Hello,

We fly supplies to power-line and hut building sites in the mountains. We'd like you to design a heavy cargo octocopter drone, battery-electric, that carries up to 100 kg slung underneath. Our crews and partner firms would take 50 a year.

With the full load it should hover for 12 minutes. It has to use the packs that we already own and charge: 66.6 V, 32 Ah, 12 kg each, 172 mm deep, 266 mm wide and 194 mm high. Each has two recessed 10 mm power pins in its back, 20 mm apart and 174.5 mm up, with contacts for CAN and an enable line. How many the drone takes is up to you.

It works from landing pads 5 m across. Between sites it rides in a truck, where it may fill a 2.2 m square, 1.3 m high. The truck's jib lifts 150 kg, so it must weigh less than that with its packs in. The crew folds it and changes packs without tools.

Loads hang from a steel ring of up to 14 mm wire. We must be able to drop them from the remote, or by hand on the ground. The suspension will be proof-loaded to 3 kN, straight down and again 30 degrees to the side.

Expect -20 to 40 °C, rain and blown grit. If the normal way of stopping the rotors fails, the crew needs a second one that doesn't depend on it.

Our builder is a small machining and sheet-metal shop. It can't lay up or cure composites, and its fitters assemble parts as they come, with no drilling or reaming at the bench. We're aiming at a build cost of about 28,000 euros without packs.

Regards,
Head of flight operations

# The design

**Eight discs on a five-metre pad**

The load, the hover time and the pad settle the layout between them. I start from a bought integrated drive that clamps on a 50 mm tube and turns a 56 x 20 inch folding propeller, 1,422 mm across. It is rated at 18 N m, with 37 N m at its peak.

Eight of these in one plane, tips just touching, need a radius of 711 / sin 22.5° = 1,858 mm. They would sweep 5.14 m, which is off the pad. Four stacked pairs fit easily, but they sweep 6.4 m² where eight spread discs cover about 11.7 m². Ideal hover power goes with one over the root of the area, so the pairs need about a third more. That would take the hover under ten minutes.

I therefore put the rotors at radius 1,550 and turn every second drive upside down. Neighbours are 1,186 apart, so their discs overlap, but in planes 242 apart at the hubs. The sweep is 2 x (1,550 + 711) = 4.52 m.

Each drive leans 3 degrees about its tube. At hover it lifts 282 N, and 282 x sin 3° x 1.55 m gives 23 N m of yaw, on top of the rotor's own torque.

**Mass, packs and the drives' rating**

Carbon laminate is the obvious airframe. I estimate 116 kg with packs in it, and that stays in the specification as the mass to aim for. The shop can't make laminate, though, and buying it in works against the price. I use 7075-T6 tube and plate, and estimate 130 kg with packs and cables. Thin tubes and a windowed top plate help to keep it there.

Loaded, that is 230 kg. I estimate 32 kW in hover and 19 N m at each rotor. Four packs hold 4 x 66.6 x 32 = 8.5 kWh; four fifths of that lasts 12.8 minutes. Three packs would save 12 kg and bring the power to about 29.5 kW, but they last only 10.4 minutes. So it's four.

A pack is 194 high and the hub has 115 inside, so the packs can't go in it. Under the hub they would crowd the load. Each gets a sheet cage on a diagonal, 530 from the centre, hung from a deck between two arms. Acetal rails and a keeper guide the pack onto a floating socket, so that the socket bears no load. Two quarter-turn latches lock the door.

**Turning the arm's moment into the hub**

At full thrust, about 560 N, an arm brings 0.56 x (1,550 - 285) = 710 N m to its outer saddle. The inner tube is 55 x 1.5, with a section modulus of 3,280 mm³, so it sees 216 MPa. That is under half of what 7075-T6 yields at.

Two saddles 105 apart hold it, the inner one with 6.8 kN and the outer one with 7.3 kN. Two milled webs per arm turn this into 6 kN along each hub plate, 118 apart at their middles. Screws alone would have to carry that by friction, and matched dowels would have to be reamed together. I give each web one dowel at each end and one tenon in each plate. No two dowel holes then have to match, and the fitters put it together as it comes. The screws only hold the joints shut.

The plates are 3 mm, routed, 640 across the flats. A ring of braces ties the arms together at radius 705.

**A fold that thrust shuts**

The arms fold at radius 790. With the hinge on top, thrust would open the joint, and a latch would have to hold 0.56 x 760 = 426 N m. I put the hinge 44 below the tube's axis. Thrust now presses the end faces together, and the lever on top carries only its own clamping force and the arm's weight. Its roller comes to rest 2.5 degrees past the crest of a cam, and a sprung catch keeps it there. An eccentric pin takes up tolerance and wear.

An unlocked arm can slip from the hand. Drive and propeller, 4.2 kg, drop 44 + 760 mm and bring 33 J; the rest of the arm makes it about 35. The hinge is therefore also a brake: three disc springs press a lining on one cheek, and the nut is set for 36 N m. Two springs would give 24 N m, and over a quarter turn take up 24 x 1.57 = 38 J, which leaves little to spare. A wet or worn lining can lose more, and the stronger drive that full load needs may add 1.25 x 9.81 x 0.804 = 10 J. With the third, the brake takes up 36 x 1.57 = 57 J where 45 may come, though arms get harder to raise. A drop with the lining wet is to be tested.

Folding down sets the height of the craft. A drive hangs 44 + 760 + 79 below the arm plane, so I put that plane at 900, and 17 remains over the floor. Under the empty craft the skids bend by up to 8 of that, and their foam feet give too; the rest is to be measured, and the legs lengthened if a drive touches. Folded, it is about 1.95 m across and 1.07 m high with the levers open.

**Standing, and letting go**

The skids are 990 long on a track of 800, with legs splayed 15 degrees. Empty, each foot carries 319 N some 275 outside its leg. That is 88 N m, or 114 MPa in a 25 x 2 skid; a landing at twice the weight doubles both. Legs are 25 x 1.5, and crossbars, stays and knees brace them to the arms.

The cargo hook is bought, rated for 150 kg. A 12 V solenoid or a hand lever trips its latch, and the load throws it open. Its opening is 30 high, for the 14 mm ring. Two bent 4 mm beams lean together at 30 degrees, so a load that swings that far sideways still pulls along a web.

**Current and command**

Hover takes about 475 A, or 119 A a pack, through two copper ring busbars. Each arm draws 60 A and has its own 125 A fuse. Its leads run inside the tubes, with slack for the fold, and part at a plug there. One screw holds socket and holder; with it out and the pod loosened, a drive comes off complete with its leads.

Two separate supplies feed the flight controller. The remote stops the rotors through that controller. A self-powered stop receiver with its own transmitter grounds all eight throttle lines and opens the packs' enable line, whatever the controller does.

**Making fifty a year**

Tubes are sawn from stock, and those of the arms are drilled in jigs. Saddles, sockets and collars are milled, and pins turned from tempered steel bar. Cages and load beams are laser-cut and bent in 5052. The canopy is vacuum-formed ABS, since one simple tool suits this number. The connector holders and antenna clips are printed in PA12.

Assembly starts on the bottom plate with the root frames, release and leg sockets. Inner arms and busbars follow, then the top plate, whose openings still let a key reach every busbar screw. Next come braces, cages, stays and skids; then outer arms, avionics and canopy; and last the propellers, the packs with their doors, and the upper decks.

**Check against the brief**

The model below still lacks the stronger drives, the lever switches and a backup battery for the avionics. All three hold up its release.

- 100 kg payload: missed within the drives' rating. Hover needs 19 N m against 18 rated, though well under the 37 peak. Rated torque lifts about 216 kg, which leaves 86 kg of cargo. The drive must give way to one rated for 22 N m, in a pod no wider and with its peak still held to 37, for which the arms are sized; if eight of these add 10 kg, hover takes 19 x 240 / 230 = 19.8 N m and lasts 12.0 minutes. Its make is still to be chosen; its length then sets the height of the propellers, and its mass these sums. Heating over a full-load hover is to be tested.
- 12 minutes: missed at height, where thin air takes more power. The stronger drives bring the 12.8 worked out for air at sea level down to 12.0; at 2,000 m, with 82% of the density, 12.0 x √0.82 = 10.9 are left. Even at sea level, 12.0 leaves nothing for error or cold packs, so 12 isn't shown there. How high are the sites, and may loads be lighter there? If not, mass must come off or the discs grow: a fifth pack would make 152 kg. Hover time is to be tested, above all at height.
- 50 a year: not shown. The processes need only jigs and one forming tool, but saddles, webs, caps and arm sockets alone are 64 milled parts a craft, or 3,200 a year. The shop's hours for them have to be worked out.
- Existing packs: four fit, in size and pins. Each must give 119 A in hover, 127 A with the stronger drives, and 350 A at peak. What are they rated for?
- 5 m pad: met, 4.52 m.
- Truck space: met, 1.95 m across and 1.07 m high.
- Under 150 kg: 130 kg estimated, or 140 kg with the stronger drives; to be weighed. There are no lifting eyes, so the jib's slings go round the inner arms. It is 14 kg over my own 116 kg aim, or 24 kg with those drives.
- Folding and pack changes without tools: met.
- 14 mm ring, dropped by remote or by hand: met.
- 3 kN proof load, both directions: to be tested.
- -20 to 40 °C, rain and grit: to be tested. Vents have foam behind them, and the board is to be varnished.
- Second stop: provided, with its own transmitter and supply; to be tested.
- No laying up of composites, no bench drilling or reaming: met.
- Cost: not costed. Stock aluminium, the formed canopy and bought drives serve it, but parts and hours must be priced against the 28,000 euros before release.

Two more weak spots remain. Nothing electrical tells the crew that a fold lever is shut, so they have to look. Left open, it can let the arm drop with its propeller turning as thrust dies, so each lever needs a switch that blocks arming, and a lead for it. The switch has to feel the catch, out on the moving half of the arm; its place, its sealing and the way of its lead across the fold are still to be worked out. The second is open too. There is no backup battery for the avionics: both supplies hang on the same busbars, where a dip can restart the flight controller in the air. One of its inputs needs a battery of its own.

design.py (build123d, millimetres) builds the pieces and their assembly, and ends with product, the parts list, where each made piece names the folder of its shop programs. Its other words: bodies: what moves as one, the first standing still; joins: how the copies of a body hold; joints: a tree, each at 0 in the pose drawn; stops: copies that meet at the end of a range; springs: their two ends; cables: drawn only; order: each copy with the way it comes from, and how far; show: about six seconds of the product at work; carries: the load of its use; yearly: how many are made in a year; spec: the ratings, loads, sizes and flows of such a product; drives: what moves each axis; tools: tool points with their payload; balances: it walks, flies, swims or balances. Part 1 of 4:

FILE: design.py
"""Heavy cargo octocopter, 100 kg payload: hub, eight folding arms, four battery cages, skids and a cargo release."""
from collections import defaultdict
from functools import cache
from math import acos, atan2, cos, degrees, hypot, radians, sin, sqrt, tan

from build123d import *



# ---------------------------------------------------------------- sizes
# Heights are measured from the plane of the arms, unless they belong to one piece.
ARM_Z = 900  # plane of the arms over the floor
ROTOR_R = 1550
ARMS, FIRST_ARM = 8, -22.5
PITCH = 360 / ARMS
POD_CANT = 3  # each drive leans about its tube, so that its thrust helps its torque in yaw
ROTOR_TURN = (87, 72, 83, 92, 94, 84, 83, 80)
BLADE_LAG = (0, 4, 10, -6, -8, -6, 9, 13)
INNER_D, OUTER_D, TUBE_D = 55, 50, 25
ARM_WALL, SKID_WALL, LEG_WALL, LINK_WALL = 1.5, 2, 1.5, 1  # the last for braces, stays and crossbars; full thrust loads none of them over 175 MPa
GLUE, ARM_GLUE = 0.2, 0.3  # on the diameter of a bonded socket: of a 25 tube, of an arm
SLIP = 0.15  # on the diameter of a pinched socket or collar
LEAD_IN = 0.5
THREAD_PITCH = {3: 0.5, 4: 0.7, 5: 0.8, 6: 1.0, 8: 1.25, 12: 1.0}
CLEAR = {3: 3.4, 4: 4.5, 5: 5.5, 6: 6.6}

# hub
HUB_FLAT, HUB_CORNER, PLATE_T = 320, 12, 3
HUB_TOP, HUB_FLOOR = 33, -82  # the inner faces of the two plates
PANEL_R, PANEL_W, PANEL_T = 306, 251, 2
TAB_Y, TAB_W, TAB_H, TAB_RELIEF, TAB_SLOT = 70, 30, 2.8, 3.4, 2.4
VENT_Y, VENT_L, VENT_W, VENT_Z = 62, 40, 6, (18, 5, -8)
FILTER = (50, 42, 3)  # open-cell foam behind each group of vents keeps spray and grit from the busbars
PORT_Y, PORT_Z, PORT_D = 108, -58, 20  # battery leads
POST_R, POST_Y, POST_D = 313, 88, 10  # a post at each side of each corner
CORNER_POST_THREAD, SADDLE_THREAD, DECK_POST_THREAD, DECK_SADDLE_THREAD, BUS_POST_THREAD, KEEPER_THREAD = (4, 10), (5, 14), (5, 12), (3, 7), (5, 12), (4, 10)  # size and depth
CLAMP_R, CLAMP_W, CLAMP_T, CLAMP_BOLT, CLAMP_GAP = (180, 285), 78, 12, 33.5, 1
SADDLE_WINDOW = (52, 42, -57, 8)  # width, height, middle, corner
CAP_SHOULDER, CAP_TOP, CAP_CROWN = HUB_TOP - 0.5, 40, (36, 52)  # the crown, so wide at its top and its foot, bears the outer cap's 7.3 kN at 160 MPa
CAP_SLOT = (CLAMP_W, CLAMP_T + 1.5)  # in the top plate, for a crown and two screw heads
# Two webs join the saddles of each arm and turn its 710 N m at full thrust, 6.8 kN on each saddle, into 6 kN along each plate.
# A web is a diamond of four bars, with a dowel in each saddle and a tenon in each plate; the screws only hold these joints shut.
WEB_R, WEB_L, WEB_T, WEB_BAR = sum(CLAMP_R) / 2, CLAMP_R[1] - CLAMP_R[0] - CLAMP_T, 10, 6
WEB_RIM, WEB_END, WEB_EDGE, WEB_NODE = 9, 10, 5, -37  # depth of the pad on top and of those at the ends; a pad's reach past its screws; where the bars meet in a saddle
WEB_BOLT_X, WEB_BOLT_Z, WEB_HOLE = (-21, 21), (-24, -44), 6  # into its top, and into its ends; the top plate's holes
DOWEL_D, DOWEL_L, DOWEL_Z = 5, 12, sum(WEB_BOLT_Z) / 2  # ISO 2338: with only one at each end of a web, no two holes have to match
TENON, TENON_PLAY, MORTISE_W, MORTISE_CORNER = 16, 0.15, 13, 1.2  # it bears along the arm, and is free across it
ISLAND_R, HATCH_R, SPOKE_W, KEY_WAY = 96, 150, 26, 12
BAY = ((205, -22), (288, -52), (288, 52), (205, 22))  # access window between two arms
ARM_WINDOW = (72, 38, 8)  # in the top plate, between the two caps of an arm
DRAIN_R, DRAIN_D = 300, 6

# canopy: heights from the underside of its flange
GASKET_T, GASKET_SEATED, GASKET_W = 3, 2, 16
CANOPY_Z, CANOPY_T, CANOPY_H = HUB_TOP + PLATE_T + GASKET_SEATED, 1.9, 66
CANOPY_FACETS = ((0, (311, 0), (307, 14)), (0, (307, 14), (266, 54)), (0, (266, 54), (170, CANOPY_H)), (PITCH / 2, (315, 0), (309, 26)))  # turn from an arm, foot, head
WELL_Z, SHELF_Z, WELL_SLOPE = 45, 61, 25
NOSE_WELL = ((-330, -115), (-145, -70), (-125, 0), (-145, 70), (-330, 115))
SIDE_WELL = ((-30, 330), (-15, 170), (35, 115), (125, 130), (125, 215), (50, 330))
SIDE_SHELF = ((10, 160), (45, 35), (110, 35), (140, 160))
TAIL_SHELF = ((330, 105), (160, 85), (145, 0), (160, -85), (330, -105))
ANTENNA_X, ANTENNA_Y, ANTENNA_D, ANTENNA_H, ANTENNA_THREAD = 10, 235, 24, 54, 12
PUCK_X, PUCK_D, PUCK_H = -225, 55, 11
CANOPY_HOLE, SLEEVE_D, SLEEVE_BORE, SLEEVE_FLANGE = 8, 6, 4.2, (12, 1)  # the sleeves set the gasket's squeeze and let the canopy grow 1 in the sun

# pinch lug, common to all collars and sockets
RING_WALL, LUG_W, LUG_H, LUG_BOLT, LUG_SEAT, LUG_SPOT, SLIT, ROOT = 3, 18, 12, 6, 7, 8, 1.5, 3.2
SLIT_SAW, SAW_CLEAR = 50, 7.5  # the saw's diameter, and how far its axis stays from the lug
EAR_T, EAR_OUT, EAR_END, EAR_HOLE = 8, 22, 8, 6.4
BRACE_R, BRACE_COLLAR_W, COLLAR_W = 705, 30, 14
BRACE_EARS, BRACE_PINCH = (90, 180, 270), (-7.5, 7.5)
FORK_TIP, FORK_SLOT, FORK_GAP, FORK_NECK, FORK_PLUG, FORK_FLAT, FORK_SEAT, FORK_NOSE = 9, 21, 8.2, 28, 24, 9, 8, 3
FORK_BORE, FORK_BORE_L = 19, 23

# arm fold: x from the joint face
INNER_START, FOLD_R = 165, 790
FIXED_D, FIXED_L, FIXED_RIB, FIXED_ROOT, FIXED_BLEND, FIXED_FLAT = 60, 68, 28, 6.2, 8.2, 30.5
MOVING_D, MOVING_L, MOVING_ROOT, MOVING_BLEND, MOVING_FLAT = 55, 100, 8.2, 4.2, 28.5
SOCKET_END, WAY_D = 8, OUTER_D - 2 * ARM_WALL  # shoulder behind each tube, and the cable way through it
HINGE_Z, HINGE_D, KNUCKLE_R, KNUCKLE_W, FORK_W, FORK_BLEND, SIDE_PLAY = -44, 12, 13, 20, 40, 5.2, 0.2
HEEL, HEEL_L, ROOF_STEP = KNUCKLE_R + 0.1, 20, 4  # the heel's face and its tip, from the pin; the step in the fork's roof that clears the eye's blend
BROW, FORK_BROW = (sqrt((KNUCKLE_R + r) ** 2 - r ** 2) for r in (MOVING_BLEND, FORK_BLEND))  # over the pin: where eye and cheeks blend into their joint faces
BUSH_D, BUSH_L, BUSH_TIGHT, BUSH_FLANGE, BUSH_LEAD = 14, 17, 0.05, (20, 1), 1  # the bush is sold oversize for an H7 hole
# The hinge is a brake. Three nested disc springs pull the pin's shoulder against the bush's flange with 8.1 kN, and so press the eye's lining onto the far cheek.
# The nut is set for 36 N m, which take up 57 J where an arm that slips from the hand brings 35, or 45 with a stronger drive, and hold a folded arm where it is left.
LINING, DISC, DISCS = (26, 12.2, 1.5), (25, 12.2, 1.5, 0.15), 3  # outside, bore, thickness; the cone that a disc keeps of its free 0.55
HINGE_SLOT, HINGE_JOURNAL, HINGE_HEAD, HINGE_LIFT = KNUCKLE_W + 2 * LINING[2], 16, (17, 4), 0.8  # the pin's head stands clear of the near cheek
HINGE_THREAD, HINGE_WASHER, HINGE_NUT, HINGE_GUIDE, HINGE_OUT = 8, (21, 8.4, 4), (13, 6.8, 9.2), 4.1, 19.5  # the shank and the thread end so far past the far cheek
FOLD_ANGLE = 90
PIVOT, PIVOT_R, PIN_D, PIN_PLAY = (-8, 45), 6, 5, 0.06
LIP_TOP, LIP_UNDER, LIP_FLOOR, LIP_L = 35.4, 33, 28.2, 4
NOSE_R, NOSE_ARC, NOSE_CROWN, OVER_CENTRE = 10, 32, 4, 2.5  # the cam: the shut lever lies so many degrees past its crest
# A rivet through each socket and a screw through the pod clock the tubes, and so set the drive's lean.
SOCKET_RIVET, SOCKET_RIVET_HOLE, SOCKET_GRIP, FIXED_RIVET_X, MOVING_RIVET_X = 4.8, 4.9, 4.25, -48, 45
# The socket is on the drive's own leads, and passes through the tube. One screw through the arm's side holds it and its holder; without that, the drive comes off whole.
ARM_CONNECTOR, CONNECTOR_NOSE, CONNECTOR_L, CONNECTOR_THREAD = (38, 18), (26, 13, 16), (28, 34), (3, 5.5)  # section; nose; lengths of plug and socket; the insert in its side
HOLDER_L, HOLDER_PLAY, HOLDER_X = 14, 0.4, 15
GROOVE = (5, 35, 7, 0.6)  # beside the joint face, where that screw seats: start, end, width, depth
MOVING_PINCH, MOVING_SAW, MOVING_SAW_AT = (82, 94), 63, (84, -46)
# the lever: from its pivot
LEVER_TILT, LEVER_W, LEVER_SLOT, LEVER_UNDER, LEVER_TOP, LEVER_L = 3, 22, 14.2, 7, 10.5, 132
LEVER_HEEL, LEVER_BACK = -3, (-9, -7)  # its back slopes through these, so that it opens past upright
CAM_W = LEVER_SLOT - 2 * SIDE_PLAY  # the cheeks of the shut lever hold the arm against twist
ROLLER, ROLLER_D, CATCH, LEVER_WINDOW = (32.5, -6.2), 10, (106, 1.5), ((14, 0.5), 9)
# The roller runs on an eccentric, drawn at mid throw. It is turned until the cam draws the joint faces together with about 1 kN, and locked by its nut.
ECCENTRIC, ROLLER_BORE, ROLLER_SEATS, ROLLER_PIN_HEAD, ROLLER_PIN_LIFT, ROLLER_PIN_L, ROLLER_PIN_THREAD = 0.5, 7, (8.5, 5.1), (10, 3), 0.3, 30, 9
CATCH_LIFT, CATCH_ROOT, HOOK = 20, 2.2, (0.3, -8.5)  # the hook's tip, from the catch's pin
SPRING_X, SPRING_SEAT, SPRING_TOP, SPRING_D, SPRING_WIRE, SPRING_FREE, SPRING_COILS, POCKET_D = 11, -2.5, 7.5, 7, 0.7, 13.5, 4, 7.5  # from the catch's pin: 5 to 10 N at the trigger
LEVER_OPEN = 180 + LEVER_TILT + degrees(acos(PIVOT_R / hypot(LEVER_HEEL, LEVER_UNDER)) - atan2(LEVER_UNDER, LEVER_HEEL))  # the heel meets the lug's flank, and the lever's weight keeps it there
LEVER_PIN = (PIN_D, LEVER_W, 8, 1.5, 3.2, 0.65)  # shank, grip, head, its height, groove for DIN 6799, its width
PIN_END = 2

# drive: from the motor's axis at the height of the tube, z toward the propeller
POD_R, POD_SHOULDER, POD_TOP, POD_KEEL, POD_WALL, POD_NECK = 79, 27, 44, -41, 2.5, -106
SOCKET_MOUTH, SOCKET_FLOOR, POD_SOCKET_D = -132, -35, 58
POD_PINCH, POD_PINCH_Z, POD_SCREWS = (-125, -113), -36, (-87, -15, 57, 129)
LEAD_SEAL, DRIVE_LEADS = (WAY_D - 2, 3), ((6.3, "black", -7), (6.3, "red", 7), (3.5, "grey", 0))  # in the socket's floor; the leads that it grips: across, colour, place
POD_LOCK = (-119, 30)  # the seat of the screw that clocks the pod on its tube
LAMP_X, LAMP_L, LAMP_W, LAMP_Z, LAMP_H = -117, 68, 76, 30, 38
SEAM, LAMP_PANEL, LAMP_SCREW = 1, (50, 26, 7), (15, 7)  # the cover in each side of the lamp box: length, height, cut corner; its screw: place, head
KEEL_BOSSES, KEEL_BOSS, BELL_NOTCH = (-4, 18), (9, 3), (5, 3)  # screw bosses among the fins: across, proud; vents in the bell's skirt: wide, high
BELL_R, BELL_Z, BELL_RIM, BELL_TOP = 71, 46, 89, 100
STATOR_R, STATOR_Z, STATOR_H, STATOR_BORE, SLOTS, POLES = 65, 52, 30, 46, 36, 42
SHAFT_D, BEARING_D, BEARING_W, BEARING_Z = 17, 35, 10, (42, 74)  # 6003
PROP_PCD, PROP_PILOT, PROP_SEAT, PROP_TOP, PROP_W = 46, 15, 128, 133, 46
BLADE_X, BLADE_Z, BLADE_T, BLADE_EYE, BLADE_NECK, BLADE_PIN, BLADE_FOLD = 45, 121, 12, 16.5, 17, 10, 90
# radius, chord, leading edge ahead of the axis, thickness, blade angle, height
BLADE_ROWS = ((62, 30, 15, 11, 0, 0), (76, 31, 15.5, 11, 2, 0), (98, 48, 18, 10.5, 13, -1), (120, 73, 21, 10, 19, -2), (142, 86, 22, 10, 20, -3), (180, 90, 24, 9.5, 19, -3),
              (240, 89, 25, 9, 18, -2), (310, 85, 25, 8, 16, -2), (390, 78, 23, 7, 14, -3), (470, 70, 21, 6, 12, -4), (550, 61, 18, 5, 10.5, -7), (615, 54, 14, 4.2, 9.5, -10),
              (660, 48, 10, 3.6, 8.5, -14), (690, 39, 3, 3, 8, -19), (711, 24, -7, 2.2, 8, -24))

# landing gear
SKID_Y, SKID_L, FOOT_D, FOOT_L, LEG_X, SPLAY = 400, 990, 42, 150, 145, 15
SKID_Z = FOOT_D / 2 - ARM_Z
RUNG_Z, CROSS_Z = -500, -435
SHORT_STAY_R, KNEE_Z, KNEE_Y = 465, -280, 105  # where the line of short stay and knee meets arm, leg and crossbar
TEE_L, TEE_D, TEE_FLAT, TEE_FLOOR, TEE_H, SOCKET_PINCH, SOCKET_ROOT = 52, 32, 16.5, 17.5, 55, 8, 5.2
# A kerf across each socket frees a band, which its screw shuts with 0.1 kN and then clamps: it holds the tube with 3 kN.
SOCKET_BAND, SOCKET_SLIT, SOCKET_SAW_AT, KERF_SAW = 2 * SOCKET_PINCH, 2, 3, 63  # the slit's saw runs so far under the mouth
TEE_EYE_D, TEE_EYE_X, TEE_EYE_Z = 8, 7, TEE_H - SOCKET_BAND - 3  # a tee bends at every landing, so its kerf stops short of the middle, in a round cross hole
LEG_FLANGE, LEG_FLANGE_T, LEG_FLANGE_SHIFT, LEG_SOCKET_H, LEG_SOCKET_FLOOR, LEG_BOLTS = (54, 59), 14, 2.5, 58, 8, (22, 42)
LEG_TOP = (HUB_FLOOR - PLATE_T - SKID_Z) / cos(radians(SPLAY))  # along the leg, from the skid to the hub
LEG_TOP_Y = SKID_Y - LEG_TOP * sin(radians(SPLAY))
TIE_Z, TIE_W, TIE_T, COAX_D = (-190, -365), 3.6, 1.2, 2.5
WHIP_Z, WHIP_OUT, WHIP_L, CLIP_H, CLIP_OUT, WHIP_STUD = (-460, -537), 30, 160, 12, 25, 5

# decks and cages: x outward along a diagonal
DECK_T, LOWER_DECK_Z, UPPER_DECK_Z = 2, -32, 17  # the lower deck's top, the upper deck's underside
DECK_CLAMP_R, DECK_CLAMP_W, DECK_BOLT, DECK_LUG, DECK_LUG_TOP = (450, 570), 12, 35.5, 13, 12
LOWER_DECK = ((418, 146), (552, 201), (640, 168))
LOWER_WINDOW = (535, 66, 120, 112, 12)  # x, y, length, width, corner
UPPER_DECK = ((490, 34), (412, 58), (412, 104), (455, 148), (610, 160), (686, 150), (699, 108), (685, 64), (693, 20))
DECK_POST, DECK_SADDLE_Y, DECK_SADDLE, DECK_SADDLE_BOLTS = (428, 85), 70, (38, 26), (30, 14)
CAGE_X, CAGE_D, CAGE_W, CAGE_H, CAGE_T, CAGE_BEND, CAGE_FLANGE = 530, 184, 290, 226, 1.5, 2, 22
CAGE_Z = LOWER_DECK_Z - DECK_T - CAGE_H  # underside of the floor: the cage's own heights start here
RIVET_HOLE, FLANGE_RIVETS, FLANGE_RIVET_Y, BACK_RIVETS, BACK_RIVET_X, BACK_GAP = 4.1, (-52, 12, 76), 158, (28, 196), 13, 6
BACK_TAB, BACK_TAB_RIVETS = (16, 100), (28, 88)  # tabs rivet the back to floor and deck, so that it stands firm behind the socket
SIDE_ROWS, SIDE_MIDS, SIDE_PITCH, SIDE_EDGE = (174, 108, 42), (143, 73), 29, 68
GRILLE = ((90, 163, 110, 138), (110, 138, 79, 113), (104, 95, 78, 73), (43, 80, 15, 48), (45, 38, 33, 27), (78, 62, 62, 45))  # slots, end to end
GRILLE_W, GRILLE_DIAMOND, GRILLE_ARROW = 8, ((32, 172), (72, 146), (48, 126), (18, 152)), ((12, 130), (34, 110), (12, 100))
DOOR_WINDOWS, DOOR_WINDOW, DOOR_WINDOW_Z = (34, 74, 114), (28, 20), 196
DOOR_LOW, DOOR_HIGH, DOOR_OPEN = 10, 224, 180
HINGE_Y, HINGE_W, HINGE_LEAF, HINGE_T, HINGE_R, HINGE_RIVET, HINGE_RIVET_Y = 107, 68, 30, 2, 3, 19, 20
HINGE_FACE = -0.5  # the outer face of the door's leaf, from the pin
DOOR_PIN = (CAGE_D / 2 + CAGE_T + HINGE_T - HINGE_FACE, CAGE_T + HINGE_T + HINGE_R)
LATCH, LATCH_BOLT = (10, 130, 6), 40  # the bar behind which the door's two pawls turn
LATCH_Y, LATCH_Z, LATCH_TURN, LATCH_THREAD, LATCH_STUD, LATCH_FLATS, LATCH_CUP = 54, 212, 90, 10, 6, 4.6, 8  # the nut's corners clear the bar by 1
PAWL, PAWL_RAMP, LATCH_GRIP = (13.5, 8, 2.5), (2.5, 1), 12  # reach, width, thickness; the ramps that draw the door in; 0.5 over door and bar
PACK, PACK_X, PLUG_Z, PLUG_BOLT, PLUG_NOSE, PLUG_FLOAT = (172, 266, 194), -1, 186, 31, (44, 20), 1  # the socket's contacts float so far each way
# The busbars' side has the female contacts, 12 down their bores, out of a finger's reach; the pins stand in the pack's pocket, and are dead until its enable contacts mate.
PLUG_REACH, PLUG_PIN = 32, (20, 10, 28)  # how far the socket's nose enters the pack; the two pins: apart, across, long
# Two rails and a keeper guide, stop and hold down the pack, so that its socket bears no load.
RAIL_END, RAIL_W, RAIL_H, RAIL_BED, RAIL_LIP, RAIL_PLAY, RAIL_BOLTS, RAIL_BOLT_Y = 64, 25, 22, 10, 6, 0.5, (-70, 20), -10
RAIL_RAMP, RAIL_TOE, LIP_START, LIP_LEAD = 25, 1.5, -72, (30, 4)
KEEPER_W, KEEPER_HOOK, KEEPER_RAMP, KEEPER_RELIEF, KEEPER_BOLTS = 12, 7, (20, 8), (10, 6), (-55, 35)
BACK_FACE, PACK_BACK, PACK_TOP = CAGE_T - CAGE_D / 2, PACK_X - PACK[0] / 2, CAGE_T + RAIL_BED + PACK[2]
RAIL_Y, FLOOR_WINDOW, FLOOR_WINDOW_X, FLOOR_WINDOW_Y = PACK[1] / 2 + RAIL_PLAY, (116, 60, 10), -4, (-72, 0, 72)
BUMPER_W, BUMPER_H, BUMPER_Z = 20.6, 7.6, 194  # on the door: it keeps the pack on its socket

# electrics, under the canopy, between the plates or in the arms
BUS_T, BUS_W, MINUS_R, PLUS_R, MINUS_Z, PLUS_Z, BUS_POST_D = 5, 16, 104, 74, -22, -2, 16
# Each arm's fuse reaches from the plus busbar to an insulator on the minus busbar, where the arm's plus lead begins.
ARM_FUSE, FUSE_TAG, FUSE_POST = (16, 12, 8), (41, 12, 1), (14, PLUS_Z - MINUS_Z, 5, BUS_T)  # MIDI form, holes 30 apart: body; tags; the insulator's flats, height, thread and stud
MINUS_SHIFT, MINUS_AIM, FUSE_AIM, FUSE = PITCH / 4, -28, 25, (10, 52)  # the minus lugs lie between the plus leads, where a key reaches them
UNIT_R, REGULATOR, REGULATOR_BOLTS, RADIO = 235, (62, 58, 24), 44, (62, 58, 18)
SLACK_X, SLACK_RISE, LOOM_D, LOOM_X = range(230, 640, 56), 17, 15, (665, 750)  # each arm's leads lie in waves, which give 85 for the 80 that the fold draws; a braided sleeve covers what comes out
POD_SLACK_X, POD_SLACK_RISE = range(890, 1460, 62), 17  # those of a drive give 100, so that the pod can be drawn off its tube
KEY_X, KEY_D, HOOK_LEAD_X, LEAD_HOLE, COAX_HOLE = 292, 16, 135, 12, (-195, 185)
BOARD_D, BOARD_T, BOARD_BOLT, STANDOFF_H = 120, 1.6, 29, 5
TRAY_XY, TRAY_H, TRAY, TRAY_T, TRAY_LEG = 62, 20, (84, 64), 3, 20  # stiff, well over the 77 Hz at which the blades pass: the controller damps its own sensors
CONTROLLER, CONTROLLER_BOLTS = (80, 54, 22), (60, 40)
STOP_R, STOP_TURN, STOP_UNIT, STOP_FOOT, STOP_BOLTS = 178, 45, (40, 30, 20), (46, 2), 38  # the stop receiver, on the top plate: its case, and the foot that it is screwed down by
ARM_PLUG, PACK_PLUG = 0, 11.25  # the board's sockets face their arms; those of the packs lie this far on
PLUGS = {"release": 0, "key": 11.25, "stop": 56.25, "regulator 1": 90, "power 1": 146.25, "controller": 180, "radio": 236.25, "regulator 2": 270, "power 2": 326.25}

# cargo release: heights from the underside of the hub
# The two beams lean together in a V, so that a load that swings sideways still pulls along their webs.
BEAM_T, BEAM_BEND, BEAM_L, BEAM_FOOT, BEAM_H, BEAM_TOP, BEAM_EDGE, BEAM_LEAN, BEAM_HOLE, BEAM_RELIEF = 4, 5, 336, 208, 162, 88, 116, 30, 6, 11
BEAM_TAPER, BEAM_WINDOW = (-16, -112), ((100, -26), (45, -100))  # down the web from its top
HOOK_CASE, HOOK_ROOF, HOOK_BOLT, HOOK_SEAT = (120, 36, 52), -164, (24, -146), -194
HOOK_PIVOT, HOOK_W, HOOK_OPEN, TRIP_PIVOT, TRIP_BAR, TRIP_ANGLE = (-27, -176), 14, 75, (48, -136), (80, 6, 10), 25

LOW = (Align.CENTER, Align.CENTER, Align.MIN)
HIGH = (Align.CENTER, Align.CENTER, Align.MAX)
UP = (Align.CENTER, Align.MIN)
X, Y, Z = Vector(1, 0, 0), Vector(0, 1, 0), Vector(0, 0, 1)
SIDES = (1, -1)


# ---------------------------------------------------------------- places of holes, and features that pieces share
def turned(point, angle):
    a = radians(angle)
    return (point[0] * cos(a) - point[1] * sin(a), point[0] * sin(a) + point[1] * cos(a))


def shifted(point, by):
    return (point[0] + by[0], point[1] + by[1])


def grid(width, height, centre=(0, 0)):
    return [shifted((i * width / 2, j * height / 2), centre) for i in SIDES for j in SIDES]


def both_sides(half):
    """A closed outline from its half at +y."""
    return [(x, -y) for x, y in half] + list(half[::-1])


def seat(origin, axis, x_dir=None):
    return Plane(origin=origin, x_dir=x_dir, z_dir=axis).location


ARM_TURNS = [FIRST_ARM + PITCH * k for k in range(ARMS)]
CORNER_TURNS = [PITCH * k for k in range(ARMS)]
DECK_TURNS = [-45, 45, 135, 225]
QUARTERS = [0, 90, 180, 270]
CLAMP_HOLES = [turned((r, s * CLAMP_BOLT), a) for a in ARM_TURNS for r in CLAMP_R for s in SIDES]
WEB_HOLES = [turned((WEB_R + x, s * CLAMP_BOLT), a) for a in ARM_TURNS for x in WEB_BOLT_X for s in SIDES]
WEB_BOLTS = [(s * CLAMP_BOLT, z) for s in SIDES for z in WEB_BOLT_Z]
WEB_DOWELS = [(s * CLAMP_BOLT, DOWEL_Z) for s in SIDES]
POST_HOLES = [turned((POST_R, s * POST_Y), a) for a in ARM_TURNS for s in SIDES]
BEAM_BOLT = turned((CLAMP_R[0], CLAMP_BOLT), PITCH / 2)
LEG_HOLES = [p for at in grid(2 * LEG_X, 2 * LEG_TOP_Y) for p in grid(*LEG_BOLTS, at)]
BUS_HOLES = [turned((r, 0), a) for r in (MINUS_R, PLUS_R) for a in QUARTERS]
UNIT_HOLES = [turned((UNIT_R + s * REGULATOR_BOLTS / 2, 0), a) for a in QUARTERS[1:] for s in SIDES]
LEAD_HOLES = [(HOOK_LEAD_X, 0), *[(COAX_HOLE[0], s * COAX_HOLE[1]) for s in SIDES]]
DRAIN_HOLES = [turned((DRAIN_R, 0), a) for a in DECK_TURNS]
BOARD_HOLES, TRAY_HOLES = grid(2 * BOARD_BOLT, 2 * BOARD_BOLT), grid(2 * TRAY_XY, 2 * TRAY_XY)
STOP_HOLES = [turned((STOP_R, s * STOP_BOLTS / 2), STOP_TURN) for s in SIDES]
ANTENNA_HOLES = [(ANTENNA_X, s * ANTENNA_Y) for s in SIDES]
ARM_EAR, TUBE_EAR = INNER_D / 2 + EAR_OUT, TUBE_D / 2 + EAR_OUT
BRACE_X, BRACE_HALF = turned((BRACE_R, -ARM_EAR), PITCH / 2)
DECK_HOLES = [(x, s * y) for x, y in (turned((r, -DECK_BOLT), PITCH / 2) for r in DECK_CLAMP_R) for s in SIDES]
DECK_POSTS = [(DECK_POST[0], s * DECK_POST[1]) for s in SIDES]
DECK_SADDLE_HOLES = [p for s in SIDES for p in grid(*DECK_SADDLE_BOLTS, (BRACE_X, s * DECK_SADDLE_Y))]
FLANGE_HOLES = [(x, s * FLANGE_RIVET_Y) for x in FLANGE_RIVETS for s in SIDES]
HINGE_HOLES = [s * HINGE_Y + t * HINGE_RIVET_Y for s in SIDES for t in SIDES]
RAIL_HOLES = [(x, s * (RAIL_Y + RAIL_BOLT_Y)) for x in RAIL_BOLTS for s in SIDES]
TAB_HOLES = [(BACK_RIVET_X - CAGE_D / 2, s * y) for y in BACK_TAB_RIVETS for s in SIDES]
KEEPER_HOLES = [(x, 0) for x in KEEPER_BOLTS]
LATCH_X = CAGE_X + (CAGE_D - LATCH[0]) / 2
ROLLER_AT = shifted(turned(ROLLER, -LEVER_TILT), PIVOT)
ROLLER_PIN = shifted(ROLLER, (0, ECCENTRIC))
PROP_HOLES = [turned((PROP_PCD / 2, 0), a) for a in DECK_TURNS]


def holes(points, d):
    with Locations(*points):
        Circle(d / 2, mode=Mode.SUBTRACT)


def bore(at, d, depth):
    """A flat-bottomed hole, down from each of the places."""
    with Locations(*at):
        Cylinder(d / 2, depth, align=HIGH, mode=Mode.SUBTRACT)


def drilled(at, d, depth):
    """A blind hole that ends in the drill's point."""
    bore(at, d, depth)
    with Locations(*at), Locations((0, 0, -depth)):
        Cone(0, d / 2, 0.3 * d, align=HIGH, mode=Mode.SUBTRACT)


def tapped(at, size, depth):
    bore(at, size, depth)
    drilled(at, size - THREAD_PITCH[size], depth + 3 * THREAD_PITCH[size])


def lead_in(at, d, size=LEAD_IN):
    with Locations(*at):
        Cone(d / 2, d / 2 + size, size, align=HIGH, mode=Mode.SUBTRACT)


def roots(sketch, radius):
    """The corners where a lug's straight flank meets the ring of that radius."""
    ends = [v for e in sketch.edges().filter_by(GeomType.LINE) for v in e.vertices()]
    return [v for v in ends if abs(hypot(v.X, v.Y) - radius) < 1e-4]


def corners(sketch, *points):
    return [v for v in sketch.vertices() if any(hypot(v.X - x, v.Y - y) < 1e-4 for x, y in points)]


def pinch_holes(at):
    """Spot face, clearance and M4 thread across a slit; the places lie in the slit, with z toward the head."""
    bore([p * Pos(0, 0, 30) for p in at], LUG_SPOT, 30 - LUG_SEAT)
    bore([p * Pos(0, 0, LUG_SEAT) for p in at], CLEAR[4], LUG_SEAT)
    bore(at, 4, 30)


def saw_slit(x, z, d, width):
    with Locations((x, 0, z)):
        Cylinder(d / 2, width, rotation=(90, 0, 0), mode=Mode.SUBTRACT)


def tube(d, wall, length):
    with BuildPart() as part:
        with BuildSketch(Plane.YZ):
            Circle(d / 2)
            Circle(d / 2 - wall, mode=Mode.SUBTRACT)
        extrude(amount=length)
    return part.part


def ring(outer, inner, height):
    with BuildPart() as part:
        Cylinder(outer / 2, height, align=LOW)
        Cylinder(inner / 2, height, align=LOW, mode=Mode.SUBTRACT)
    return part.part


def post(d, length, size, depth):
    with BuildPart() as part:
        Cylinder(d / 2, length, align=LOW)
        chamfer(part.edges().filter_by(GeomType.CIRCLE), LEAD_IN)
        tapped([seat((0, 0, 0), -Z), Pos(0, 0, length)], size, depth)
    return part.part


# ---------------------------------------------------------------- hub
def hub_outline():
    """What both plates share: the octagon, the posts' holes, the slots of the side panels and the mortises of the webs."""
    with BuildSketch() as sketch:
        RegularPolygon(HUB_FLAT, ARMS, major_radius=False)
        fillet(sketch.vertices(), HUB_CORNER)
        holes(POST_HOLES, CLEAR[4])
        with PolarLocations(PANEL_R, ARMS, FIRST_ARM), Locations((0, TAB_Y), (0, -TAB_Y)):
            SlotCenterToCenter(TAB_W, TAB_SLOT, rotation=90, mode=Mode.SUBTRACT)
        with PolarLocations(WEB_R, ARMS, FIRST_ARM), Locations((0, CLAMP_BOLT), (0, -CLAMP_BOLT)):
            RectangleRounded(TENON + TENON_PLAY, MORTISE_W, MORTISE_CORNER, mode=Mode.SUBTRACT)
    return sketch.sketch


def make_bottom_plate():
    with BuildPart() as part:
        with BuildSketch():
            add(hub_outline())
            holes(CLAMP_HOLES + LEG_HOLES + BUS_HOLES, CLEAR[5])
            holes(UNIT_HOLES, CLEAR[4])
            holes(LEAD_HOLES, LEAD_HOLE)
            holes(DRAIN_HOLES, DRAIN_D)
            holes([(KEY_X, 0)], KEY_D + 0.2)
        extrude(amount=PLATE_T)
    return part.part


def make_top_plate():
    with BuildSketch() as hatch:
        Circle(HATCH_R)
        Circle(ISLAND_R, mode=Mode.SUBTRACT)
        for turn in DECK_TURNS[:2]:
            Rectangle(3 * HATCH_R, SPOKE_W, rotation=turn, mode=Mode.SUBTRACT)
        fillet([v for v in hatch.vertices() if abs(v.Y) > 1], 8)
    with BuildSketch() as bay:
        Polygon(*BAY, align=None)
        fillet(bay.vertices(), 8)
    with BuildPart() as part:
        with BuildSketch():
            add(hub_outline())
            add(hatch.sketch, mode=Mode.SUBTRACT)
            with PolarLocations(0, ARMS):
                add(bay.sketch, mode=Mode.SUBTRACT)
            holes(WEB_HOLES, WEB_HOLE)
            with PolarLocations(WEB_R, ARMS, FIRST_ARM):
                RectangleRounded(*ARM_WINDOW, mode=Mode.SUBTRACT)
            with PolarLocations(0, ARMS, FIRST_ARM), Locations(*[(r, 0) for r in CLAMP_R]):
                SlotOverall(*CAP_SLOT, rotation=90, mode=Mode.SUBTRACT)
            with PolarLocations(PLUS_R, 2 * ARMS):
                Circle(KEY_WAY / 2, mode=Mode.SUBTRACT)  # a key reaches each screw of the plus busbar
            holes(BOARD_HOLES + TRAY_HOLES + STOP_HOLES, 3)
        extrude(amount=PLATE_T)
    return part.part


def make_side_panel():
    """Flat: x across the arm, y up."""
    with BuildPart() as part:
        with BuildSketch():
            with Locations((0, HUB_FLOOR)):
                Rectangle(PANEL_W, HUB_TOP - HUB_FLOOR, align=UP)
            with Locations(*[(s * TAB_Y, HUB_FLOOR - TAB_H) for s in SIDES]):
                Rectangle(TAB_W, HUB_TOP - HUB_FLOOR + 2 * TAB_H, align=UP)
            holes([(s * TAB_Y + t * (TAB_W + TAB_RELIEF) / 2, z) for s in SIDES for t in SIDES for z in (HUB_TOP, HUB_FLOOR)], TAB_RELIEF)
            holes([(0, 0)], INNER_D + 1)
            holes([(PORT_Y, PORT_Z)], PORT_D)
            with Locations(*[(s * VENT_Y, z) for s in SIDES for z in VENT_Z]):
                SlotOverall(VENT_L, VENT_W, mode=Mode.SUBTRACT)
        extrude(amount=PANEL_T)
    return part.part


def make_vent_filter():
    with BuildPart() as part:
        with BuildSketch():
            RectangleRounded(*FILTER[:2], 3)
        extrude(amount=FILTER[2])
    return part.part


def make_corner_post():
    return post(POST_D, HUB_TOP - HUB_FLOOR, *CORNER_POST_THREAD)


def make_root_saddle():
    width, height, middle, corner = SADDLE_WINDOW
    with BuildPart() as part:
        with BuildSketch(Plane.YZ):
            with Locations((0, HUB_FLOOR)):
                Rectangle(CLAMP_W, -HUB_FLOOR - CLAMP_GAP / 2, align=UP)
            Circle(INNER_D / 2, mode=Mode.SUBTRACT)
            with Locations((0, middle)):
                RectangleRounded(width, height, corner, mode=Mode.SUBTRACT)
            holes(WEB_BOLTS, CLEAR[5])
            holes(WEB_DOWELS, DOWEL_D)
        extrude(amount=CLAMP_T / 2, both=True)
        tapped([Pos(0, s * CLAMP_BOLT, -CLAMP_GAP / 2) for s in SIDES] + [seat((0, s * CLAMP_BOLT, HUB_FLOOR), -Z) for s in SIDES], *SADDLE_THREAD)
    return part.part


def web_side():
    """The bars aim at the middle of each plate and of each saddle, so that they only pull and push."""
    node, tips = (WEB_L + CLAMP_T) / 2, (HUB_TOP + PLATE_T / 2, HUB_FLOOR - PLATE_T / 2)
    with BuildSketch() as side:
        for s in SIDES:
            for tip in tips:
                SlotCenterPoint((s * node / 2, (tip + WEB_NODE) / 2), (0, tip), WEB_BAR)
        with Locations((0, HUB_FLOOR)):
            Rectangle(WEB_L, HUB_TOP - HUB_FLOOR, align=UP, mode=Mode.INTERSECT)
        with Locations((0, HUB_TOP - WEB_RIM)):
            Rectangle(2 * (WEB_BOLT_X[1] + WEB_EDGE), WEB_RIM, align=UP)
        with Locations(*[(s * (WEB_L - WEB_END) / 2, DOWEL_Z) for s in SIDES]):
            Rectangle(WEB_END, WEB_BOLT_Z[0] - WEB_BOLT_Z[1] + 2 * WEB_EDGE)
        with Locations((0, HUB_TOP), (0, HUB_FLOOR - TAB_H)):
            Rectangle(TENON, TAB_H, align=UP)
        with Locations((0, HUB_FLOOR)):
            Rectangle(TENON, 2, align=UP)
        fillet([v for v in side.vertices() if HUB_FLOOR < v.Y < HUB_TOP - 1 and abs(v.X) < WEB_L / 2 - 0.1 and abs(abs(v.X) - WEB_BOLT_X[1] - WEB_EDGE) > 0.1], ROOT)
        chamfer([v for v in side.vertices() if not HUB_FLOOR - 1 < v.Y < HUB_TOP + 1], LEAD_IN)
        holes([(s * (TENON / 2 + ROOT), HUB_TOP) for s in SIDES], 2 * ROOT)
    return Plane.XZ * side.sketch


def make_root_web():
    with BuildPart() as part:
        extrude(web_side(), amount=WEB_T / 2, both=True)
        bore([(x, 0, HUB_TOP) for x in WEB_BOLT_X], 5, WEB_RIM + 1)
        ends = lambda *heights: [seat((s * WEB_L / 2, 0, z), s * X) for s in SIDES for z in heights]
        bore(ends(*WEB_BOLT_Z), 5, WEB_END + 1)
        bore(ends(DOWEL_Z), DOWEL_D, DOWEL_L / 2)
        drilled(ends(DOWEL_Z), DOWEL_D - 0.2, DOWEL_L / 2 + 0.5)
    return part.part


def make_root_cap():
    """The outer cap, which holds the arm down against its thrust."""
    top, foot = CAP_CROWN
    half = [(CLAMP_W / 2, CLAMP_GAP / 2), (CLAMP_W / 2, CAP_SHOULDER), (foot / 2, CAP_SHOULDER), (top / 2, CAP_TOP)]
    with BuildPart() as part:
        with BuildSketch(Plane.YZ) as section:
            Polygon(*half, *[(-y, z) for y, z in half[::-1]], align=None)
            fillet(corners(section, (foot / 2, CAP_SHOULDER), (-foot / 2, CAP_SHOULDER)), 6.2)
            Circle(INNER_D / 2, mode=Mode.SUBTRACT)
        extrude(amount=CLAMP_T / 2, both=True)
        bore([(0, s * CLAMP_BOLT, CAP_SHOULDER) for s in SIDES], CLEAR[5], CAP_SHOULDER)
    return part.part


def make_lock_cap():
    """The inner cap, which thrust unloads: it takes the screw that pins the tube."""
    with BuildPart() as part:
        add(make_root_cap())
        bore([(0, 0, CAP_TOP)], 5, CAP_TOP)
    return part.part


@cache
def canopy_body(inset):
    """The canopy as a solid; with the wall as inset, the room under it."""
    with BuildPart() as body:
        with BuildSketch(Plane.XY.offset(-inset)):
            RegularPolygon(HUB_FLAT, ARMS, major_radius=False)
        extrude(amount=CANOPY_H)
        for turn, (r0, z0), (r1, z1) in CANOPY_FACETS:
            for arm in ARM_TURNS:
                normal = Vector(*turned((z1 - z0, 0), arm + turn), r0 - r1).normalized()
                split(bisect_by=Plane(Vector(*turned((r0, 0), arm + turn), z0) - normal * inset, z_dir=normal), keep=Keep.BOTTOM)
        across = lambda well: [(x, -y) for x, y in well[::-1]]
        wells = [(well, floor) for end, side, floor in ((NOSE_WELL, SIDE_WELL, WELL_Z), (TAIL_SHELF, SIDE_SHELF, SHELF_Z)) for well in (end, side, across(side))]
        for well, floor in wells:
            for height in (0, CANOPY_H - floor + 5):
                with BuildSketch(Plane.XY.offset(floor - inset + height)):
                    Polygon(*well, align=None)
                    offset(amount=1 + inset * tan(radians(WELL_SLOPE / 2)) + height / tan(radians(WELL_SLOPE)), kind=Kind.INTERSECTION)
            loft(ruled=True, mode=Mode.SUBTRACT)
    return body.part


def make_canopy():
    with BuildPart() as part:
        with BuildSketch() as flange:
            RegularPolygon(HUB_FLAT, ARMS, major_radius=False)
            fillet(flange.vertices(), HUB_CORNER)
            holes(POST_HOLES, CANOPY_HOLE)
        extrude(amount=CANOPY_T)
        add(canopy_body(0))
        add(canopy_body(CANOPY_T), mode=Mode.SUBTRACT)
        bore([(x, y, WELL_Z + 1) for x, y in ANTENNA_HOLES], ANTENNA_THREAD + 0.5, 5)
    return part.part


def make_canopy_gasket():
    with BuildPart() as part:
        with BuildSketch() as sketch:
            RegularPolygon(HUB_FLAT, ARMS, major_radius=False)
            RegularPolygon(HUB_FLAT - GASKET_W, ARMS, major_radius=False, mode=Mode.SUBTRACT)
            fillet(sketch.vertices(), HUB_CORNER)
            holes(POST_HOLES, SLEEVE_D)
        extrude(amount=GASKET_T)
    return part.part


def make_canopy_sleeve():
    """Its flange lies on z = 0, on the canopy; its foot stands on the top plate."""
    with BuildPart() as part:
        Cylinder(SLEEVE_FLANGE[0] / 2, SLEEVE_FLANGE[1], align=LOW)
        Cylinder(SLEEVE_D / 2, GASKET_SEATED + CANOPY_T, align=HIGH)
        bore([(0, 0, SLEEVE_FLANGE[1])], SLEEVE_BORE, 10)
    return part.part


# ---------------------------------------------------------------- arms
INNER_L = FOLD_R - SOCKET_END - INNER_START
OUTER_L = ROTOR_R + SOCKET_FLOOR - FOLD_R - SOCKET_END
LOCK_X, LOCK_HOLE = CLAMP_R[0] - INNER_START, 5.2
INNER_RIVET = ((FOLD_R + FIXED_RIVET_X - INNER_START, INNER_D / 2, 0), Y)
OUTER_RIVET = ((MOVING_RIVET_X - SOCKET_END, OUTER_D / 2, 0), Y)
HOLDER_HOLE = ((HOLDER_X - SOCKET_END, OUTER_D / 2, 0), Y)
POD_TURNS = (POD_CANT, 180 - POD_CANT)  # upright and upside down: each finds its own hole in the tube
POD_HOLES = [((OUTER_L + POD_LOCK[0] - SOCKET_FLOOR, *turned((OUTER_D / 2, 0), a)), Vector(0, *turned((1, 0), a))) for a in POD_TURNS]


def make_inner_arm_tube():
    with BuildPart() as part:
        add(tube(INNER_D, ARM_WALL, INNER_L))
        bore([(LOCK_X, 0, INNER_D / 2)], LOCK_HOLE, 3 * ARM_WALL)
        bore([seat(*INNER_RIVET)], SOCKET_RIVET_HOLE, 3 * ARM_WALL)
    return part.part


def make_outer_arm_tube():
    with BuildPart() as part:
        add(tube(OUTER_D, ARM_WALL, OUTER_L))
        bore([seat(*OUTER_RIVET)], SOCKET_RIVET_HOLE, 3 * ARM_WALL)
        bore([seat(*HOLDER_HOLE)], CLEAR[4], 3 * ARM_WALL)
        bore([seat(*hole) for hole in POD_HOLES], LOCK_HOLE, 3 * ARM_WALL)
    return part.part


def make_connector_holder():
    """Slides over the socket and into the outer tube's mouth. It keeps the arm's plug in the middle of the fold, and its leads off the joint faces."""
    with BuildPart() as part:
        with BuildSketch():
            Circle((WAY_D - HOLDER_PLAY) / 2)
            RectangleRounded(ARM_CONNECTOR[0] + HOLDER_PLAY, ARM_CONNECTOR[1] + HOLDER_PLAY, 2, mode=Mode.SUBTRACT)
            holes([(0, s * 16) for s in SIDES], 8)  # drains, and a hold for a hook
        extrude(amount=HOLDER_L)
        chamfer(part.faces().sort_by(Axis.Z)[-1].outer_wire().edges(), 2 * LEAD_IN)
        bore([seat((WAY_D / 2, 0, HOLDER_X - SOCKET_END), X)], CLEAR[4], WAY_D / 2)
    return part.part


def collar(d, width, ears=(180,), pinch=(0,)):
    """A slit ring along x with its pinch lug on top; the ears stand at these angles from the lug."""
    reach = d / 2 + EAR_OUT
    with BuildPart() as part:
        with BuildSketch(Plane.YZ) as section:
            Circle(d / 2 + RING_WALL)
            Rectangle(LUG_W, d / 2 + LUG_H, align=UP)
            for turn in ears:
                Rectangle(EAR_T, reach + EAR_END, rotation=turn, align=UP)
            fillet(roots(section, d / 2 + RING_WALL), ROOT)
            Circle((d + SLIP) / 2, mode=Mode.SUBTRACT)
        extrude(amount=width / 2, both=True)
        lead_in([seat((s * width / 2, 0, 0), s * X) for s in SIDES], d + SLIP)
        bore([Rot(turn, 0, 0) * seat((0, EAR_T, reach), Y) for turn in ears], EAR_HOLE, 2 * EAR_T)
        pinch_holes([seat((x, 0, d / 2 + LUG_BOLT), Y) for x in pinch])
        Box(width, SLIT, d, align=LOW, mode=Mode.SUBTRACT)
    return part.part


def make_brace_collar():
    return collar(INNER_D, BRACE_COLLAR_W, BRACE_EARS, BRACE_PINCH)


def make_arm_collar():
    return collar(INNER_D, COLLAR_W)


def make_tube_collar():
    return collar(TUBE_D, COLLAR_W)


def make_deck_clamp():
    """The screw that hangs the deck from the lug also draws the ring shut."""
    outer, inner, blend = DECK_BOLT + DECK_LUG / 2, DECK_BOLT - DECK_LUG / 2, (INNER_D / 2 + RING_WALL) / sqrt(2)
    with BuildPart() as part:
        with BuildSketch(Plane.YZ) as section:
            Circle(INNER_D / 2 + RING_WALL)
            Polygon((0, 0), (blend, -blend), (inner, LOWER_DECK_Z), (outer, LOWER_DECK_Z), (outer, DECK_LUG_TOP), (0, DECK_LUG_TOP), align=None)
            fillet(roots(section, INNER_D / 2 + RING_WALL), ROOT)
            Circle((INNER_D + SLIP) / 2, mode=Mode.SUBTRACT)
            Rectangle(INNER_D, SLIT, align=(Align.MIN, Align.CENTER), mode=Mode.SUBTRACT)
        extrude(amount=DECK_CLAMP_W / 2, both=True)
        lead_in([seat((s * DECK_CLAMP_W / 2, 0, 0), s * X) for s in SIDES], INNER_D + SLIP)
        bore([(0, DECK_BOLT, 0)], CLEAR[5], -LOWER_DECK_Z)
        bore([seat((0, DECK_BOLT, 0), -Z)], 5, DECK_LUG_TOP + 1)
    return part.part


def ribbed(d, top, bottom, root):
    """A barrel's section with a rib above and a rib below."""
    with BuildSketch() as section:
        Circle(d / 2)
        Rectangle(top, d, align=UP)
        Rectangle(bottom, 1.2 * d, rotation=180, align=UP)
        fillet(roots(section, d / 2), root)
    return Plane.YZ * section.sketch


def fixed_section():
    return ribbed(FIXED_D, LEVER_SLOT - SIDE_PLAY, FORK_W, FIXED_ROOT)

def fixed_side():
    knuckle = lambda angle: shifted(turned((KNUCKLE_R, 0), angle), (0, HINGE_Z))
    boss = lambda angle: shifted(turned((PIVOT_R, 0), angle), PIVOT)
    throat = lambda angle: shifted(turned((FORK_BLEND, 0), angle), (FORK_BLEND, HINGE_Z + FORK_BROW))
    low, high, brow = knuckle(210), boss(180), degrees(atan2(FORK_BROW, FORK_BLEND))
    low_root, high_root = (low[0] + (low[1] + FIXED_FLAT) * tan(radians(30)), -FIXED_FLAT), (high[0], FIXED_FLAT)
    with BuildSketch() as side:
        with BuildLine():
            Polyline(high, high_root, (-FIXED_L, FIXED_FLAT), (-FIXED_L, -FIXED_FLAT), low_root, low)
            ThreePointArc(low, knuckle(315), knuckle(brow))
            ThreePointArc(knuckle(brow), throat(225), throat(180))
            Polyline(throat(180), (0, FIXED_FLAT + PIVOT_R), boss(12))
            ThreePointArc(boss(12), boss(90), high)
        make_face()
        fillet(corners(side, low_root, high_root), FIXED_BLEND)
    return Plane.XZ * side.sketch


def roof_step():
    with BuildSketch(Plane.XY.offset(HINGE_Z + FORK_BROW)) as step, Locations((-ROOF_STEP, 0)):
        RectangleRounded(2 * KNUCKLE_R, HINGE_SLOT, ROOT, align=(Align.MIN, Align.CENTER))
    return step.sketch


def make_fixed_socket():
    """Bonded and riveted on the inner tube: two knuckles below, the lever's lug above."""
    with BuildPart() as part:
        extrude(Pos(-FIXED_RIB, 0, 0) * fixed_section(), amount=FIXED_RIB + 2 * KNUCKLE_R)
        extrude(fixed_side(), amount=FIXED_D, both=True, mode=Mode.INTERSECT)
        with BuildSketch(Plane.YZ.offset(-FIXED_RIB)):
            Circle(FIXED_D / 2)
        extrude(amount=FIXED_RIB - FIXED_L)
        with Locations((0, 0, HINGE_Z + HEEL)):
            Box(2 * FIXED_L, HINGE_SLOT, FIXED_D, align=HIGH, mode=Mode.SUBTRACT)  # its roof stops the fold
        extrude(roof_step(), amount=-FORK_BROW, mode=Mode.SUBTRACT)
        mouth = [seat((-FIXED_L, 0, 0), -X)]
        bore(mouth, INNER_D + ARM_GLUE, FIXED_L - SOCKET_END)
        bore(mouth, WAY_D, FIXED_L)
        lead_in(mouth, INNER_D + ARM_GLUE)
        lead_in([seat((0, 0, 0), X)], WAY_D)
        cheeks = [seat((0, y, HINGE_Z), Y) for y in (FORK_W / 2, -HINGE_SLOT / 2)]
        for at, d in zip(cheeks, (HINGE_JOURNAL, HINGE_D)):
            bore([at], d, (FORK_W - HINGE_SLOT) / 2)
        lead_in(cheeks[:1], HINGE_JOURNAL)
        bore([seat((PIVOT[0], FIXED_D / 2, PIVOT[1]), Y)], PIN_D, FIXED_D)
        bore([seat((FIXED_RIVET_X, FIXED_D / 2, 0), Y)], SOCKET_RIVET_HOLE, 3 * ARM_WALL)
    return part.part


def moving_section():
    return ribbed(MOVING_D, CAM_W, KNUCKLE_W, MOVING_ROOT)


def moving_side():
    reach, apart = hypot(*ROLLER), NOSE_R + ROLLER_D / 2
    crest = degrees(atan2(ROLLER[1], ROLLER[0])) - LEVER_TILT + OVER_CENTRE  # from the lever's pivot: dead centre
    middle = shifted(turned((reach * cos(radians(OVER_CENTRE)) - sqrt(apart ** 2 - (reach * sin(radians(OVER_CENTRE))) ** 2), 0), crest), PIVOT)
    line = degrees(atan2(ROLLER_AT[1] - middle[1], ROLLER_AT[0] - middle[0]))  # along which the roller bears
    groove = lambda angle: shifted(turned((ROLLER_D / 2, 0), angle), ROLLER_AT)
    nose = lambda angle: shifted(turned((NOSE_R, 0), line + angle), middle)
    crown = lambda angle: shifted(turned((NOSE_CROWN, 0), angle), shifted(turned((NOSE_R - NOSE_CROWN, 0), line + NOSE_ARC), middle))
    knuckle = lambda angle: shifted(turned((KNUCKLE_R, 0), angle), (0, HINGE_Z))
    throat = lambda angle: shifted(turned((MOVING_BLEND, 0), angle), (-MOVING_BLEND, HINGE_Z + BROW))
    ridge, lug, brow = groove(270)[1], -OUTER_D / 2 - LUG_H, degrees(atan2(BROW, -MOVING_BLEND))
    blends = [(7, ridge), (MOVING_L - 14, ridge), (MOVING_L - 26, -MOVING_FLAT), (30, -MOVING_FLAT)]
    with BuildSketch() as side:
        with BuildLine():
            ThreePointArc(knuckle(brow), throat(-45), throat(0))
            Polyline(throat(0), (0, ridge), blends[0], crown(160))
            ThreePointArc(crown(160), crown(90), nose(NOSE_ARC))
            ThreePointArc(nose(NOSE_ARC), nose(NOSE_ARC / 2), nose(0))
            ThreePointArc(nose(0), groove(225), groove(270))
            Polyline(groove(270), blends[1], (MOVING_L - 8, LIP_TOP), (MOVING_L, LIP_TOP), (MOVING_L, lug), (MOVING_L - 24, lug), *blends[2:],
                     (KNUCKLE_R - 1, HINGE_Z - 7), (-2, HINGE_Z - HEEL_L), (-HEEL, HINGE_Z - HEEL_L), knuckle(180))
            ThreePointArc(knuckle(180), knuckle(140), knuckle(brow))
        make_face()
        fillet(corners(side, *blends), MOVING_BLEND)
    return Plane.XZ * side.sketch


def holder_groove():
    start, end, width, _ = GROOVE
    with BuildSketch(Plane(((start + end) / 2, MOVING_D / 2, 0), X, Y)) as groove:
        SlotOverall(end - start, width)
    return groove.sketch


def make_moving_socket():
    """Bonded, pinched and riveted on the outer tube: one knuckle with a heel below; the cam, the roller's groove and the catch's lip above."""
    with BuildPart() as part:
        extrude(Pos(-2 * HEEL, 0, 0) * moving_section(), amount=MOVING_L + 2 * HEEL)
        extrude(moving_side(), amount=MOVING_D, both=True, mode=Mode.INTERSECT)
        with Locations((MOVING_L, 0, LIP_FLOOR)):
            Box(2 * LIP_L, MOVING_D, LIP_UNDER - LIP_FLOOR, align=LOW, mode=Mode.SUBTRACT)
        mouth = [seat((MOVING_L, 0, 0), X)]
        bore(mouth, OUTER_D + ARM_GLUE, MOVING_L - SOCKET_END)
        bore(mouth, WAY_D, MOVING_L)
        lead_in(mouth, OUTER_D + ARM_GLUE)
        lead_in([seat((0, 0, 0), -X)], WAY_D)
        eye = [seat((0, KNUCKLE_W / 2, HINGE_Z), Y)]
        bore(eye, BUSH_D, KNUCKLE_W)
        lead_in(eye, BUSH_D, BUSH_LEAD)
        extrude(holder_groove(), amount=-GROOVE[3], mode=Mode.SUBTRACT)
        bore([seat((HOLDER_X, MOVING_D / 2, 0), Y)], CLEAR[3], 3 * ARM_WALL)
        bore([seat((MOVING_RIVET_X, MOVING_D / 2, 0), Y)], SOCKET_RIVET_HOLE, 3 * ARM_WALL)
        pinch_holes([seat((x, 0, -OUTER_D / 2 - LUG_BOLT), Y) for x in MOVING_PINCH])
        saw_slit(*MOVING_SAW_AT, MOVING_SAW, SLIT)
    return part.part


def make_lock_lever():
    cheek = ROLLER[1] - 6
    back = LEVER_HEEL + (LEVER_HEEL - LEVER_BACK[0]) * (LEVER_TOP - LEVER_UNDER) / (LEVER_UNDER - LEVER_BACK[1])
    blends = [(CATCH[0] + 9, LEVER_UNDER), (CATCH[0] - 9, LEVER_UNDER), (ROLLER[0] + 14, LEVER_UNDER)]
    with BuildPart() as part:
        with BuildSketch(Plane.XZ) as side:
            rounds = [(CATCH[0] + 5, -4), (CATCH[0] - 5, -4), (ROLLER[0] + 6.5, cheek), (ROLLER[0] - 5, cheek), LEVER_BACK]
            Polygon(*rounds[:1:-1], *blends[:0:-1], rounds[1], rounds[0], blends[0], (LEVER_L, LEVER_UNDER), (LEVER_L, LEVER_TOP), (back, LEVER_TOP), align=None)
            fillet(corners(side, *blends, *rounds), ROOT)
            holes([(0, 0), CATCH], PIN_D)
            holes([LEVER_WINDOW[0]], LEVER_WINDOW[1])
        extrude(amount=LEVER_W / 2, both=True)
        with Locations((0, 0, LEVER_UNDER)):
            Box(3 * LEVER_L, LEVER_SLOT, LEVER_W + LEVER_UNDER, align=HIGH, mode=Mode.SUBTRACT)
        bore([(CATCH[0] + SPRING_X, 0, CATCH[1] + SPRING_TOP)], POCKET_D, SPRING_TOP)
        for s, d in zip(SIDES, ROLLER_SEATS):
            bore([seat((ROLLER_PIN[0], s * LEVER_W / 2, ROLLER_PIN[1]), s * Y)], d, LEVER_W / 2)
    return part.part


def make_lever_catch():
    """A rocker: its horn rests under the lever, its trigger meets the lever when the hook is clear. The hook bears just beyond the pin, so that a pull on the lever draws it shut."""
    top, (tip, hook) = LEVER_UNDER - CATCH[1], HOOK
    throat, root, shank = hook + 2 * CATCH_ROOT, tip + 2, (8.5, -4)
    with BuildPart() as part:
        with BuildSketch(Plane.XZ) as side:
            with BuildLine():
                Polyline((root, throat), (-2.5, throat), (-10, 3), (-10, top), (-2.5, top), turned((2.5, top), -CATCH_LIFT), turned((19, top), -CATCH_LIFT),
                         (19, shank[1]), shank, (8, hook - 4), (tip + 3.5, hook - 4), (tip, hook - 0.7), HOOK, (root, hook))
                ThreePointArc((root, hook), (root + CATCH_ROOT, hook + CATCH_ROOT), (root, throat))
            make_face()
            fillet(corners(side, shank), CATCH_ROOT)
            holes([(0, 0)], PIN_D)
        extrude(amount=(LEVER_SLOT - SIDE_PLAY) / 2, both=True)
        bore([(SPRING_X, 0, top)], POCKET_D, top - SPRING_SEAT)
    return part.part


def make_catch_spring():
    return ring(SPRING_D, SPRING_D - 2 * SPRING_WIRE, SPRING_TOP - SPRING_SEAT)


def make_lock_roller():
    with BuildPart() as part:
        add(ring(ROLLER_D, ROLLER_BORE, LEVER_SLOT - SIDE_PLAY))
    return part.part


LEVER_CHEEK = (LEVER_W - LEVER_SLOT) / 2


def make_roller_pin():
    """z = 0 is the lever's side, which the head stands clear of; the roller's journal is offset to +x. The nut clamps the far cheek against the journal's end."""
    with BuildPart() as part:
        with BuildSketch(Plane.XY.offset(ROLLER_PIN_LIFT)):
            RegularPolygon(ROLLER_PIN_HEAD[0] / 2, 6, major_radius=False)
        extrude(amount=ROLLER_PIN_HEAD[1])
        with Locations((0, 0, ROLLER_PIN_LIFT)):
            Cylinder((ROLLER_SEATS[0] - PIN_PLAY) / 2, LEVER_CHEEK + ROLLER_PIN_LIFT, align=HIGH)
        Cylinder(PIN_D / 2, ROLLER_PIN_L, align=HIGH)
        chamfer(part.edges().sort_by(Axis.Z)[0], LEAD_IN)
        with Locations((ECCENTRIC, 0, -LEVER_CHEEK)):
            Cylinder((ROLLER_BORE - PIN_PLAY) / 2, LEVER_SLOT, align=HIGH)
    return part.part


def clip_pin(d, grip, head, head_h, groove, groove_w):
    """Head on z = 0, shank down to the groove of its E-clip."""
    with BuildPart() as part:
        Cylinder(head / 2, head_h, align=LOW)
        Cylinder((d - PIN_PLAY) / 2, grip + SIDE_PLAY + groove_w + PIN_END, align=HIGH)
        ends = part.edges().filter_by(GeomType.CIRCLE).sort_by(Axis.Z)
        chamfer([ends[0], ends[-1]], LEAD_IN)
        with Locations((0, 0, -grip - SIDE_PLAY - groove_w)):
            add(ring(head, groove, groove_w), mode=Mode.SUBTRACT)
    return part.part


HINGE_SHOULDER = FORK_W / 2 - KNUCKLE_W / 2 - BUSH_FLANGE[1]
